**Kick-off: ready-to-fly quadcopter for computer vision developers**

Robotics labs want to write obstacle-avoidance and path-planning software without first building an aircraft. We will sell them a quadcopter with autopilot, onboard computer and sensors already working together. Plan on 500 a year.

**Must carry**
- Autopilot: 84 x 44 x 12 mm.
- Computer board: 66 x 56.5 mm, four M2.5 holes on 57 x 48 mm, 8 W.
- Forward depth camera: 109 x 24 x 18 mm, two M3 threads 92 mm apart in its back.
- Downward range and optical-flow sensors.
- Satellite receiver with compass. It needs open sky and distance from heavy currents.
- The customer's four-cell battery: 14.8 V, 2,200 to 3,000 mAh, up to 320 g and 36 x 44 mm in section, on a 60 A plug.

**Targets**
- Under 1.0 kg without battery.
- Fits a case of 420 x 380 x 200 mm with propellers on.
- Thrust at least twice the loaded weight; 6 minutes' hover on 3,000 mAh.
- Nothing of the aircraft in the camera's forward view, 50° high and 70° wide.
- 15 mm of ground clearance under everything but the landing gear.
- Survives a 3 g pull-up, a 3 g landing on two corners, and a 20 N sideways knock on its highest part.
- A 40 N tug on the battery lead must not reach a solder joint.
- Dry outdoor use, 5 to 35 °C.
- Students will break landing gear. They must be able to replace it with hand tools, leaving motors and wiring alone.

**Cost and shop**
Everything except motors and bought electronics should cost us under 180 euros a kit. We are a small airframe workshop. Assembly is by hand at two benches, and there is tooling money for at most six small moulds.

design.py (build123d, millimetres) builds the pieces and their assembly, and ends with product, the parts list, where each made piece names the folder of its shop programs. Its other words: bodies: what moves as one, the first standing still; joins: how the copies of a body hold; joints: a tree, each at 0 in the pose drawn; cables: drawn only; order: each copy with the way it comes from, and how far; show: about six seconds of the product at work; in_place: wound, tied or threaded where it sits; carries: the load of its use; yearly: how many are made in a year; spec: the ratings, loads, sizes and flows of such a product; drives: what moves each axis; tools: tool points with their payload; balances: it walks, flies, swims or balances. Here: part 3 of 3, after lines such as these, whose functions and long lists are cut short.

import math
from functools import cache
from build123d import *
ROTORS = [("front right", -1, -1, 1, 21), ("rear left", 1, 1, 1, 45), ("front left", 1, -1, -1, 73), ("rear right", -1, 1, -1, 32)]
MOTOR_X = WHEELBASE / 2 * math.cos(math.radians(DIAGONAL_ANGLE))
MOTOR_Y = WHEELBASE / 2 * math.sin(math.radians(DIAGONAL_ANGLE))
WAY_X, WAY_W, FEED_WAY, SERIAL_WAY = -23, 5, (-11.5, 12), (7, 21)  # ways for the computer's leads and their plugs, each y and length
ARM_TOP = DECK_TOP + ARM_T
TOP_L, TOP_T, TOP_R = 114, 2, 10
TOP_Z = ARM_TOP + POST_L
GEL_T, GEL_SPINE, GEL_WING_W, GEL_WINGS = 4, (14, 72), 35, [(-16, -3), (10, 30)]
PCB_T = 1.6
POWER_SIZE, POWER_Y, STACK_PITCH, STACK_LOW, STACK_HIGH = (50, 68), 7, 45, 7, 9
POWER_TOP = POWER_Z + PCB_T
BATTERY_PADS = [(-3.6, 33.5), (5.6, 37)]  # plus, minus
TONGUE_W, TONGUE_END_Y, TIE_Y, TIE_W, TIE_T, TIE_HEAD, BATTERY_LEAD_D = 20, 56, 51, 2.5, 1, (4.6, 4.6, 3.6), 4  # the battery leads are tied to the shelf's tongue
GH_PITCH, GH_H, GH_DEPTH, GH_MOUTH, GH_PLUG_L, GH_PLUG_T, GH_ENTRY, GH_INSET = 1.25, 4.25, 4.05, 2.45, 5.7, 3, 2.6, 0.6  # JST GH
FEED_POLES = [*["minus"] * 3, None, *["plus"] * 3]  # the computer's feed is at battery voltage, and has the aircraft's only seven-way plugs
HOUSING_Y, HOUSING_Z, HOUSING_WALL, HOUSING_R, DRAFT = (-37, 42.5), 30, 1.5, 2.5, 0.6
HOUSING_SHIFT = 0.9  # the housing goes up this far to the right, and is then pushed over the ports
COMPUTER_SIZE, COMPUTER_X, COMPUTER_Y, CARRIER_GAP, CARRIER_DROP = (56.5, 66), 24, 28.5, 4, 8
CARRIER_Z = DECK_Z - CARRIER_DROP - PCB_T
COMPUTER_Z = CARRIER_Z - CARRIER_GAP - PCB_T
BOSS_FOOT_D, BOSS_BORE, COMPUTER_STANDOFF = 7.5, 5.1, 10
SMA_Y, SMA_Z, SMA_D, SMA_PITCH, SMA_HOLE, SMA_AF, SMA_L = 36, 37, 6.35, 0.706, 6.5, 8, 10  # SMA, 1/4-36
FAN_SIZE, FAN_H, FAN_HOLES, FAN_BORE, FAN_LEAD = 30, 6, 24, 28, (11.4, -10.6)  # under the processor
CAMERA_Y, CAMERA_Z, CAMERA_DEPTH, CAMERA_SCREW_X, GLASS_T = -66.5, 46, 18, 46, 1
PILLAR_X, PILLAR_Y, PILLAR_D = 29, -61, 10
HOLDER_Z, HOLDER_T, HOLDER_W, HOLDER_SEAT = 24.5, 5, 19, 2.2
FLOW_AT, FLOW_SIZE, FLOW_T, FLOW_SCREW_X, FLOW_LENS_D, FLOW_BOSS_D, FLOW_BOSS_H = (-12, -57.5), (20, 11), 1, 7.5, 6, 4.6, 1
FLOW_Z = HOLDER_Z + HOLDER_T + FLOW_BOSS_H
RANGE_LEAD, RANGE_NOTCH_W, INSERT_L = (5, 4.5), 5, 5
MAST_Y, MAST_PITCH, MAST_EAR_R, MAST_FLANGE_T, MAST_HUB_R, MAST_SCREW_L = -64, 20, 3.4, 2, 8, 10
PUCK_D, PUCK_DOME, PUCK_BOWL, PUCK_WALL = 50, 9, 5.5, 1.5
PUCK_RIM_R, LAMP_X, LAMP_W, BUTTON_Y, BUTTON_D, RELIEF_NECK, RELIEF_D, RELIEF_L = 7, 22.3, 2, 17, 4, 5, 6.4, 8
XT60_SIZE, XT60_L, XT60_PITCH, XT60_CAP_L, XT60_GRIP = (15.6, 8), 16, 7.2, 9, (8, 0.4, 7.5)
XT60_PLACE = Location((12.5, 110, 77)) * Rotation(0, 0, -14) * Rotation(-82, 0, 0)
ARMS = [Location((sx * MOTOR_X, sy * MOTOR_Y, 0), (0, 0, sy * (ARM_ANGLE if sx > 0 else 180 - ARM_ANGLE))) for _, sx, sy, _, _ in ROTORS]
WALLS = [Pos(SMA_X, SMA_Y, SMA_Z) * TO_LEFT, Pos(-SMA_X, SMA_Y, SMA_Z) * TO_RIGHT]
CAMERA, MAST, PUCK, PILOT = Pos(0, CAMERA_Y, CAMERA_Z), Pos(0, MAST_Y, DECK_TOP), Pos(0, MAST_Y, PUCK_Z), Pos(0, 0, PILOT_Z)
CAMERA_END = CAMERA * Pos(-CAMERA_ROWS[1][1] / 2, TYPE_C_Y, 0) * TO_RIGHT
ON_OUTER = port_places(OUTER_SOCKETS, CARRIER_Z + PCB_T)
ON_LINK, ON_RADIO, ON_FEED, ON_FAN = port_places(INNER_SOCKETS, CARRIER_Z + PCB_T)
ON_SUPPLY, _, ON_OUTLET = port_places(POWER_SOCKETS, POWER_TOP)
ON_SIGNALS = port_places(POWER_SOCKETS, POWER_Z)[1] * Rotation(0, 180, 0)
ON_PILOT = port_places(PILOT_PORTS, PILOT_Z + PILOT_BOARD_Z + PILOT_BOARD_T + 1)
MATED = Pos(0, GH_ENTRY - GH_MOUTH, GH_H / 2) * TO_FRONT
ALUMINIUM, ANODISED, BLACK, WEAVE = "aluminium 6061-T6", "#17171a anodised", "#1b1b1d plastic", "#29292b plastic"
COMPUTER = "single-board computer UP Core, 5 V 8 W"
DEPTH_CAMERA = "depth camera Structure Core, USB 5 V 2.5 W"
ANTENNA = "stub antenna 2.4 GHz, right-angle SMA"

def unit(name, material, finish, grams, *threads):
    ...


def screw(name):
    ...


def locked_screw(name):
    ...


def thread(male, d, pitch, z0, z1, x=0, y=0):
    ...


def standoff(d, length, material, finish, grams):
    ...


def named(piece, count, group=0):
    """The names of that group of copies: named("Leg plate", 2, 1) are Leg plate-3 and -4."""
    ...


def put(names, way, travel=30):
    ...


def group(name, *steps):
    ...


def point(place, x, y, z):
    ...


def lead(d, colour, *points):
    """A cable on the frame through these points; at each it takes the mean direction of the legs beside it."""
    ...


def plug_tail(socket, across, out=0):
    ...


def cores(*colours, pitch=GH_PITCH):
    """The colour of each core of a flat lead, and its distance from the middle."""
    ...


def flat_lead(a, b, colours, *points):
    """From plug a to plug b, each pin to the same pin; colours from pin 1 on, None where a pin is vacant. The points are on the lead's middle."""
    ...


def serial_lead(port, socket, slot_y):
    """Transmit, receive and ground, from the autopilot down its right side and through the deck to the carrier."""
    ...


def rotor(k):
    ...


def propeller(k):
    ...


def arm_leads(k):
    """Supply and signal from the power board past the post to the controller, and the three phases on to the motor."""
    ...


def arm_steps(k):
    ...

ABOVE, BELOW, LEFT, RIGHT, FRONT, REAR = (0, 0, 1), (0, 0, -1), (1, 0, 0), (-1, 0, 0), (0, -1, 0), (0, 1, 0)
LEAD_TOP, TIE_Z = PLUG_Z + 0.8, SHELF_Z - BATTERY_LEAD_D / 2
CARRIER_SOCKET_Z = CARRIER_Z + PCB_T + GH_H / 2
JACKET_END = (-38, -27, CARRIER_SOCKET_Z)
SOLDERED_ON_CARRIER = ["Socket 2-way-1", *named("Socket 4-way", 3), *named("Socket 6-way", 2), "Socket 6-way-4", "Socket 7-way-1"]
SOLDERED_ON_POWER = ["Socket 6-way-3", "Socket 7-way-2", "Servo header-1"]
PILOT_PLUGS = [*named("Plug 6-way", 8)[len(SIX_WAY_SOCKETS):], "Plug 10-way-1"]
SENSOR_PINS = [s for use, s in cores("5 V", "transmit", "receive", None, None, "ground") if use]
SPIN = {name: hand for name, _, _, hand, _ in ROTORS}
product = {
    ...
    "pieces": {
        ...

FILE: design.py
        "Computer": unit(COMPUTER, "FR4", "green plastic", 34), "Computer USB socket": unit(COMPUTER, "steel", "steel", 2),
        "Computer HDMI socket": unit(COMPUTER, "steel", "steel", 2), "Computer power jack": unit(COMPUTER, "PBT", BLACK, 1),
        "Computer USB tongue": unit(COMPUTER, "LCP", "#1f6fb5 plastic", 0.5), "Computer HDMI tongue": unit(COMPUTER, "LCP", BLACK, 0.5),
        "Thermal pad": unit("self-adhesive thermal pad 17 x 17 x 1", "silicone", "grey rubber", 0.8),
        "Fan": unit("axial fan 30 x 30 x 6, 5 V 0.5 W", "PBT", BLACK, 5), "Fan cushion": unit("foam washer 3 x 6 x 1.5", "foam", BLACK, 0.01),
        "Antenna socket": unit("SMA bulkhead jack on coaxial lead", "brass", "gold", 3, thread(True, SMA_D, SMA_PITCH, 0, SMA_L)),
        "Antenna nut": unit("SMA flange nut 1/4-36", "brass", "gold", 0.6, thread(False, SMA_D, SMA_PITCH, 0, 2.4)),
        "Antenna elbow": unit(ANTENNA, "brass", "gold", 5, thread(False, SMA_D, SMA_PITCH, 5, SMA_L - HOUSING_WALL)), "Antenna whip": unit(ANTENNA, "TPE", BLACK, 1),
        "Depth camera": unit(DEPTH_CAMERA, "aluminium", "aluminium", 47.2,
                             *[{"male": False, "d": 3, "pitch": 0.5, "from": [x, 0, 0], "to": [x, -6, 0]} for x in (CAMERA_SCREW_X, -CAMERA_SCREW_X)]),
        "Camera glass": unit(DEPTH_CAMERA, "glass", "#2f282c plastic", 5), "Camera lens": unit(DEPTH_CAMERA, "glass", "#6c6a72 plastic", 0.1),
        "Camera plug": unit("USB type C plug, moulded on its cable", "PVC", BLACK, 3),
        "Range sensor": unit("infrared time-of-flight range sensor, 5 V 0.5 W", "ABS", BLACK, 6),
        "Flow sensor": unit("optical flow sensor PMW3901, 5 V 0.05 W", "FR4", BLACK, 1.2),
        "Mast rod": unit("pultruded carbon fibre rod 3.5 x 78", "carbon fibre", WEAVE, 1.2),
        "Patch antenna": unit("ceramic GNSS patch antenna 25 x 25 x 4", "ceramic", "#c9b79c plastic", 9.5),
        "Safety button": unit("tactile switch 6 x 6 x 8, surface mount", "PBT", "#4a4a4c plastic", 0.3),
        "Strain relief": unit("strain relief, moulded on a 4 mm cable", "PVC", BLACK, 0.3),
        "Lower spacer": standoff(3, STACK_LOW, "nylon", BLACK, 0.2), "Upper spacer": standoff(3, STACK_HIGH, "nylon", BLACK, 0.26),
        "Board spacer": standoff(2.5, CARRIER_GAP, "steel", "nickel", 0.7), "Computer standoff": standoff(2.5, COMPUTER_STANDOFF, "steel", "nickel", 1.6),
        "Carrier standoff": unit("hexagon standoff M2.5 x 8, female-female, 5 across flats, brass", "brass", "brass", 1.2, thread(False, 2.5, 0.45, 0, CARRIER_DROP)),
        "Press nut": {"bought": "CLINCH M3"},
        "Bracket insert": {"bought": "INSERT M3x5"},
        "Root screw": locked_screw("ISO7380 M3x10"), "Post screw": locked_screw("ISO7380 M3x12"), "Top screw": locked_screw("ISO7380 M3x6"),
        **{name + " screw": locked_screw("ISO7380 M3x8") for name in ("Leg", "Motor", "Nose", "Camera", "Holder")},
        "Stack screw": screw("ISO7380 M3x6"), **{name + " screw": locked_screw("ISO7380 M2.5x6") for name in ("Standoff", "Housing")},
        "Sink screw": locked_screw("ISO7045 M2x6"),
        **{name + " screw": screw("TAPPING 2.2x6.5") for name in ("Range", "Flow", "Puck")}, "Cover screw": screw("TAPPING 2.2x9.5"),
        "Mast screw": screw(f"ISO10642 M2.5x{MAST_SCREW_L}"), "Mast nut": screw("ISO10511 M2.5"),
    },
    "bodies": {"frame": ["Deck-1"], **{name + " rotor": [*rotor(k), propeller(k), f"Propeller nut-{k + 1}"] for k, name in enumerate(SPIN)}},
    "joins": [
        *[[nut, "Deck-1", "press"] for nut in named("Press nut", 8)],
        *[[bush, "Camera bracket-1", "press"] for bush in named("Bracket insert", 4)],  # knurled, and melted in with a hot tip
        *[[f"Controller pad-{n}", f"{other}-{n}", "glue"] for n in range(1, 5) for other in ("Arm", "Controller sleeve")],
        *[[band, f"Arm-{k + 1}", "glue"] for k in range(4) for band in named("Tape band", 2, k)],
        ["Autopilot pad-1", "Shelf-1", "glue"], ["Autopilot pad-1", "Autopilot base-1", "glue"], ["Battery pad-1", "Top plate-1", "glue"],
        ["Puck pad-1", "Puck seat-1", "glue"], ["Puck pad-1", "Puck bowl-1", "glue"],
        ["Mast rod-1", "Mast ferrule-1", "glue"], ["Mast rod-1", "Puck seat-1", "glue"],  # epoxy, cured in a jig that lines the seat's peg holes up with the key
        *[[guide, "Puck bowl-1", "glue"] for guide in named("Light guide", 2)],
        *[[strap, "Top plate-1", "tie"] for strap in named("Strap", 2)],  # threaded through two slots, round the battery, and closed by hook and loop
        *[[f"{part}-{n}", f"Strap-{n}", "sew"] for n in (1, 2) for part in ("Loop tape", "Hook tape")],
        *[[f"Strap-{n}", f"Buckle-{n}", "tie"] for n in (1, 2)],  # the tail goes round the bar, and is box-stitched back on the webbing
        ["Cable tie-1", "Shelf-1", "tie"],
        *[[plug, "Autopilot board-1", "snap"] for plug in [*PILOT_PLUGS, "Plug 10-way-2"]],
        *[[f"Plug 6-way-{n}", f"Socket 6-way-{n}", "snap"] for n in (1, 2, 3)], *[[f"Plug 7-way-{n}", f"Socket 7-way-{n}", "snap"] for n in (1, 2)],
        ["Plug 4-way-1", "Socket 4-way-1", "snap"], ["Plug 2-way-1", "Socket 2-way-1", "snap"], ["Plug 10-way-3", "Socket 10-way-1", "snap"],
        ["Thermal pad-1", "Heat sink-1", "glue"],
        *[[f"Computer {port}-1", "Computer-1", "solder"] for port in ("USB socket", "HDMI socket", "power jack")],
        *[[f"Computer {port} tongue-1", f"Computer {port} socket-1", "crimp"] for port in ("USB", "HDMI")],
        *[[socket, "Carrier board-1", "solder"] for socket in [*SOLDERED_ON_CARRIER, "Socket 100-way-1"]],
        *[[part, "Power board-1", "solder"] for part in [*SOLDERED_ON_POWER, "Socket 10-way-1"]],
        *[[part, "Puck board-1", "solder"] for part in ("Patch antenna-1", "Safety button-1")],
    ],
    "joints": [{"name": name, "type": "hinge", "on": "frame", "moves": name + " rotor", "at": [sx * MOTOR_X, sy * MOTOR_Y, ARM_TOP], "axis": [0, 0, 1]}
               for name, sx, sy, _, _ in ROTORS],
    # 1750 rpm/V gives 5.5 mN m an ampere: 0.11 N m at 20 A, 0.16 at 30 A, and 25,900 rpm unloaded at 14.8 V
    "drives": [{"joint": name, "by": [f"Motor stator-{k + 1}", f"Motor ring-{k + 1}"], "rated": 0.11, "peak": 0.16, "speed": 25900 * 6} for k, name in enumerate(SPIN)],
    "tools": [{"on": "Top plate-1", "at": [0, 0, TOP_Z + TOP_T + GEL_T], "payload_kg": 0.32}],  # the battery
    "balances": True,
    # Rails
    #   14.8 V: the user's four-cell battery, XT60, 12 AWG leads tied to the shelf, shunts on the power board. Hover takes about 20 A and a hard climb 45 A, within
    #   the plug's 60 A. Full throttle, 80 A and 120 A at the peak, lasts seconds: at 80 A the pack is flat in two minutes.
    #   There is no main fuse; the autopilot reads current and voltage and lands on a low battery. Pulling the plug isolates everything.
    #   5.2 V, 3 A: converter on the power board, six-way lead to the autopilot, which feeds puck, flow and range sensor. A second converter feeds the servo header.
    #   5 V, 4 A: converter on the carrier board, fed at 14.8 V and 1.8 A through a 3 A fuse on the power board and a seven-way lead through the deck:
    #   computer and fan; the camera and each spare socket behind a resettable fuse; 3.3 V from it for the telemetry radio.
    # Loads and inputs
    #   Each motor: its 20 A controller on the arm, by three phase leads; the controller by 18 AWG leads and a white signal lead from the power board,
    #   which takes the autopilot's motor outputs by the ten-way lead. No brake or encoder: the controller senses back-EMF.
    #   Safety button, receiver and compass in the puck: the ten-core cable to the autopilot. The button blocks the motor outputs.
    #   Flow and range sensor: four cores each, up through the deck to the autopilot. Depth camera: USB lead to the carrier.
    #   Autopilot to the computer (TELEM2) and to the radio (TELEM1): a three-core serial lead each, to the carrier. The user's receiver has its own socket.
    #   Fan: two-way lead from the carrier. Antennas: coaxial leads from computer and radio. These three have slack for the housing to hang 30 mm low.
    "cables": [
        *[lead(BATTERY_LEAD_D, colour, (x, y, POWER_TOP + 2), *[(side * BATTERY_LEAD_D / 2, TIE_Y + dy, TIE_Z) for dy in (-2, 2)], (3 + side * 2.6, 72, 75.5),
               point(XT60_PLACE, side * XT60_PITCH / 2, 0, -14), point(XT60_PLACE, side * XT60_PITCH / 2, 0, -2))
          for colour, side, (x, y) in zip(("red", "black"), (-1, 1), BATTERY_PADS)],
        *[cable for k in range(4) for cable in arm_leads(k)],
        lead(4, "black", point(PUCK, 0, PUCK_D / 2 - 3, 0), point(PUCK, 0, PUCK_D / 2 + RELIEF_L - 2, 0), point(PUCK, 0, PUCK_D / 2 + RELIEF_L, 0), (6, -23, 161.5), (18, -23, 153.5), (26, -30, 144.5), (28, -42, 137),
             (25, -55, 134), (16, -66, 132.5), (4, -70.5, 129), (-7, -66, 123), (-12, -55, 116), (-12.3, -45.5, 105), (-13.5, -45.5, 92), (-18, -46, 80), (-27, -38, 72),
             (-33, -24, 70), (-34, -9, 76), (-31, -1, 88), (-24, 0, 97), (-14, 0, 99.4)),
        lead(3, "black", point(CAMERA_END, 0, 0, 25), (-87, -77.5, 45), point(ARMS[0], -14, 0, 40.5), point(ARMS[0], -3, 0, 43), point(ARMS[0], 1, 0, 50),
             point(ARMS[0], -7, 0, 57.5), point(ARMS[0], -30, 0, 58.3), point(ARMS[0], -50, -3, 58.3), (-50, -54, 56.5), (-40, -42, 54), JACKET_END),
        *[lead(0.7, colour, JACKET_END, (JACKET_END[0], -22, CARRIER_SOCKET_Z), plug_tail(ON_OUTER[0], s, 2.4), plug_tail(ON_OUTER[0], s))
          for colour, s in cores("red", "white", "green", "black")],
        *flat_lead(ON_PILOT[0], ON_SUPPLY * MATED, ("red", "red", *["black"] * 4), (19, -27.5, LEAD_TOP), (25, -28, 95), (28, -26, 87), (29.8, -19, 78), (29.6, -12.5, 73.3)),
        *flat_lead(ON_PILOT[5], ON_SIGNALS * MATED, ("red", *["black"] * 9), (19, -1, LEAD_TOP), (25, -2, 95), (28.5, -6, 87), (31.5, -9.5, 78), (32, -10.5, 71), (30.3, -10.5, 67.2)),
        *serial_lead(ON_PILOT[3], ON_LINK, SERIAL_WAY[0] + 6), *serial_lead(ON_PILOT[4], ON_RADIO, SERIAL_WAY[0] - 4.5),
        *flat_lead(ON_OUTLET * MATED, ON_FEED * MATED, [{"minus": "black", "plus": "red"}.get(pole) for pole in FEED_POLES], (-29.6, -12.4, 71), (-30, -12, 67.5),
                   (-26, FEED_WAY[0], 64), (WAY_X, FEED_WAY[0], 60), (-21.5, -13.5, 56), (-18, -21, 54.5), (-12.5, -25.5, 52.8)),
        *[lead(0.8, colour, point(ON_PILOT[1], pin, 0, GH_PLUG_L), (7 + s, -41, LEAD_TOP), (5 + s, -45.5, 93), (2.5 + s, -46, 80), (s, -46, 68), (s, -46, 56), (3 + s, -49, 42),
               (RANGE_LEAD[0] + s, PILLAR_Y + RANGE_LEAD[1], HOLDER_Z + HOLDER_T + 1), (RANGE_LEAD[0] + s, PILLAR_Y + RANGE_LEAD[1], HOLDER_Z))
          for (colour, s), pin in zip(cores("red", "orange", "yellow", "black", pitch=0.9), SENSOR_PINS)],
        *[lead(0.8, colour, point(ON_PILOT[2], pin, 0, GH_PLUG_L), (s - 7, -41, LEAD_TOP), (s - 5, -45.5, 93), (s - 2.5, -45, 80), (s, -43, 68), (s, -43, 56), (s - 7, -45, 41),
               (FLOW_AT[0] + s, -48, 34.5), (FLOW_AT[0] + s, FLOW_AT[1] + 4.5, FLOW_Z + 2.5))
          for (colour, s), pin in zip(cores("red", "black", "black", "black", pitch=0.9), SENSOR_PINS)],
        *[lead(0.8, colour, plug_tail(ON_FAN, s), (13 + s, -34, 51.8), (13 + s, -34.6, 49), (13.5 + s, -34.3, 43.5), (14.5 + s, -30, 38), (17.5 + s, -23.8 - s, 36.2),
               (23 + s, -21.5 - s, 35.5), (25 + s, -14, 35), (21, FAN_LEAD[1] + s, 35), (13.5, FAN_LEAD[1] + s, 34), (FAN_LEAD[0], FAN_LEAD[1] + s, HOUSING_Z))
          for colour, s in cores("red", "black", pitch=1)],
        lead(1.1, "grey", point(WALLS[0], 0, 0, -HOUSING_WALL - 5), (12, SMA_Y + 1, 35), (-4, 38.5, 35), (-10, 38.5, 40), (-4, 38, 45), (6, 36, 46.8), (10, 30, COMPUTER_Z + PCB_T + 0.6)),
        lead(1.1, "grey", point(WALLS[1], 0, 0, -HOUSING_WALL - 5), (-19.5, SMA_Y, 40), (-18, 37.5, 48), (-11, 39, 52), (0, 39.5, 52), (14, 39, 51.5), (18, 37, 55), (6, 35, 56.5),
             (-3, 29, CARRIER_Z + PCB_T + 3.5)),
    ],
    "order": [
        put("Deck-1", ABOVE), put(named("Press nut", 8), BELOW),
        put(named("Carrier standoff", 4), BELOW), put(named("Standoff screw", 4), ABOVE),
        put("Mast foot-1", ABOVE), put(named("Mast screw", 4), BELOW), put(named("Mast nut", 4), ABOVE),
        *[put(arm, ABOVE) for arm in named("Arm", 4)], put(named("Root screw", 4), ABOVE), put(named("Post", 4), ABOVE), put(named("Post screw", 4), BELOW),
        *[step for k in range(4) for step in arm_steps(k)],
        group("sensors", put("Sensor holder-1", ABOVE), put("Flow sensor-1", ABOVE), put(named("Flow screw", 2), ABOVE)),
        group("nose", put("Camera bracket-1", ABOVE), put(named("Bracket insert", 2), ABOVE), put(named("Bracket insert", 2, 1), BELOW),
              put("@sensors", BELOW), put(named("Holder screw", 2), BELOW), put("Range sensor-1", BELOW), put(named("Range screw", 2), BELOW),
              put(["Depth camera-1", "Camera glass-1", *named("Camera lens", 3)], FRONT), put(named("Camera screw", 2), REAR)),
        put("@nose", BELOW), put(named("Nose screw", 2), ABOVE),
        # The computer is built up under the deck, each board fixed by the next standoffs; the free plugs of the carrier's three leads go up through the deck
        group("carrier", put("Carrier board-1", ABOVE), put(SOLDERED_ON_CARRIER, ABOVE), put("Socket 100-way-1", BELOW), put([*named("Plug 6-way", 2), "Plug 7-way-1"], RIGHT, 4)),
        put("@carrier", BELOW), put(named("Board spacer", 4), BELOW),
        group("cooled computer", put(["Computer-1", "Computer power jack-1", *[f"Computer {port} {part}-1" for port in ("USB", "HDMI") for part in ("socket", "tongue")]], ABOVE),
              put("Thermal pad-1", BELOW), put("Heat sink-1", BELOW), put(named("Sink screw", 2), ABOVE)),
        put("@cooled computer", BELOW), put(named("Computer standoff", 4), BELOW),
        group("covered fan", put("Fan cover-1", ABOVE), put(named("Fan cushion", 4), ABOVE), put("Fan-1", ABOVE)),
        group("housing", put("Housing-1", ABOVE),
              *[step for n, out, inward in ((1, LEFT, RIGHT), (2, RIGHT, LEFT)) for step in (put(f"Antenna socket-{n}", inward, 14), put(f"Antenna nut-{n}", out))],
              put("@covered fan", BELOW), put(named("Cover screw", 2), BELOW)),
        put("Plug 2-way-1", FRONT, 5), {"put": ["@housing"], "path": [[-HOUSING_SHIFT, 0, 0], [0, 0, -30]]}, put(named("Housing screw", 4), BELOW),
        put(["Antenna elbow-1", "Antenna whip-1"], LEFT), put(["Antenna elbow-2", "Antenna whip-2"], RIGHT),
        put("Camera plug-1", RIGHT, 8), put("Plug 4-way-1", RIGHT, 10),
        group("power", put("Power board-1", ABOVE), put(SOLDERED_ON_POWER, ABOVE), put("Socket 10-way-1", BELOW)),
        put(named("Lower spacer", 4), ABOVE), put("@power", ABOVE, 40), put(named("Upper spacer", 4), ABOVE),
        put("Plug 6-way-3", LEFT, 10), put("Plug 10-way-3", LEFT, 10), put("Plug 7-way-2", RIGHT, 10),
        put(["Battery plug-1", "Battery plug cap-1", *named("Battery plug pin", 2)], REAR),
        put("Shelf-1", ABOVE), put(named("Stack screw", 4), ABOVE), {"put": ["Cable tie-1"], "in_place": "tied"}, put("Autopilot pad-1", ABOVE),
        put(["Autopilot base-1", "Autopilot board-1", "Autopilot cover-1", "Inertial block-1", *named("Inertial foam", 2)], ABOVE), put(PILOT_PLUGS, ABOVE),
        group("receiver", put("Puck board-1", ABOVE), put(["Patch antenna-1", "Safety button-1"], ABOVE)),
        group("puck", put("Puck bowl-1", ABOVE), put("@receiver", ABOVE), put([*named("Light guide", 2), "Strain relief-1"], ABOVE),
              put("Puck dome-1", ABOVE), put(named("Puck screw", 3), BELOW)),
        group("mast", put("Mast ferrule-1", ABOVE), put("Mast collar-1", ABOVE), put("Mast rod-1", ABOVE), put("Puck seat-1", ABOVE)),
        put("@mast", ABOVE), put("Puck pad-1", ABOVE), put("@puck", ABOVE),
        # The puck's plug goes end first through a hexagon of the loose top plate and into the autopilot; the plate then slides down the cable
        put("Plug 10-way-2", ABOVE), {"put": ["Top plate-1"], "path": [[0, 0, 15], [0, 40, 0]]}, put(named("Top screw", 4), ABOVE), put("Battery pad-1", ABOVE),
        *[step for n in (1, 2) for step in (put(f"Buckle-{n}", ABOVE), *({"put": [f"{part}-{n}"], "in_place": "threaded"} for part in ("Strap", "Loop tape", "Hook tape")))],
        put([propeller(k) for k in range(4)], ABOVE), put(named("Propeller nut", 4), ABOVE),
    ],
    "show": [
        {"light": True, "seconds": 0.5},
        {"move": {name: 360 * hand for name, hand in SPIN.items()}, "seconds": 1.5},
        {"move": {name: 1800 * hand for name, hand in SPIN.items()}, "seconds": 2, "steady": True},
        {"move": {name: 3240 * hand + 360 for name, hand in SPIN.items()}, "seconds": 2, "steady": True},
    ],
    "carries": [{"on": ["Top plate-1"], "newtons": 10}],  # the battery in a pull-up of 3 g
    "spec": {"grams": 878, "volts": 14.8,  # 854 g without battery, and four propellers of 6 g
             "loads": [*[{"on": f"Motor base-{n}", "newtons": 12, "way": [0, 0, 1]} for n in range(1, 5)],  # thrust at the controller's burst current
                       {"on": "Puck bowl-1", "newtons": 20, "way": [1, 0, 0]}]},  # a knock
}
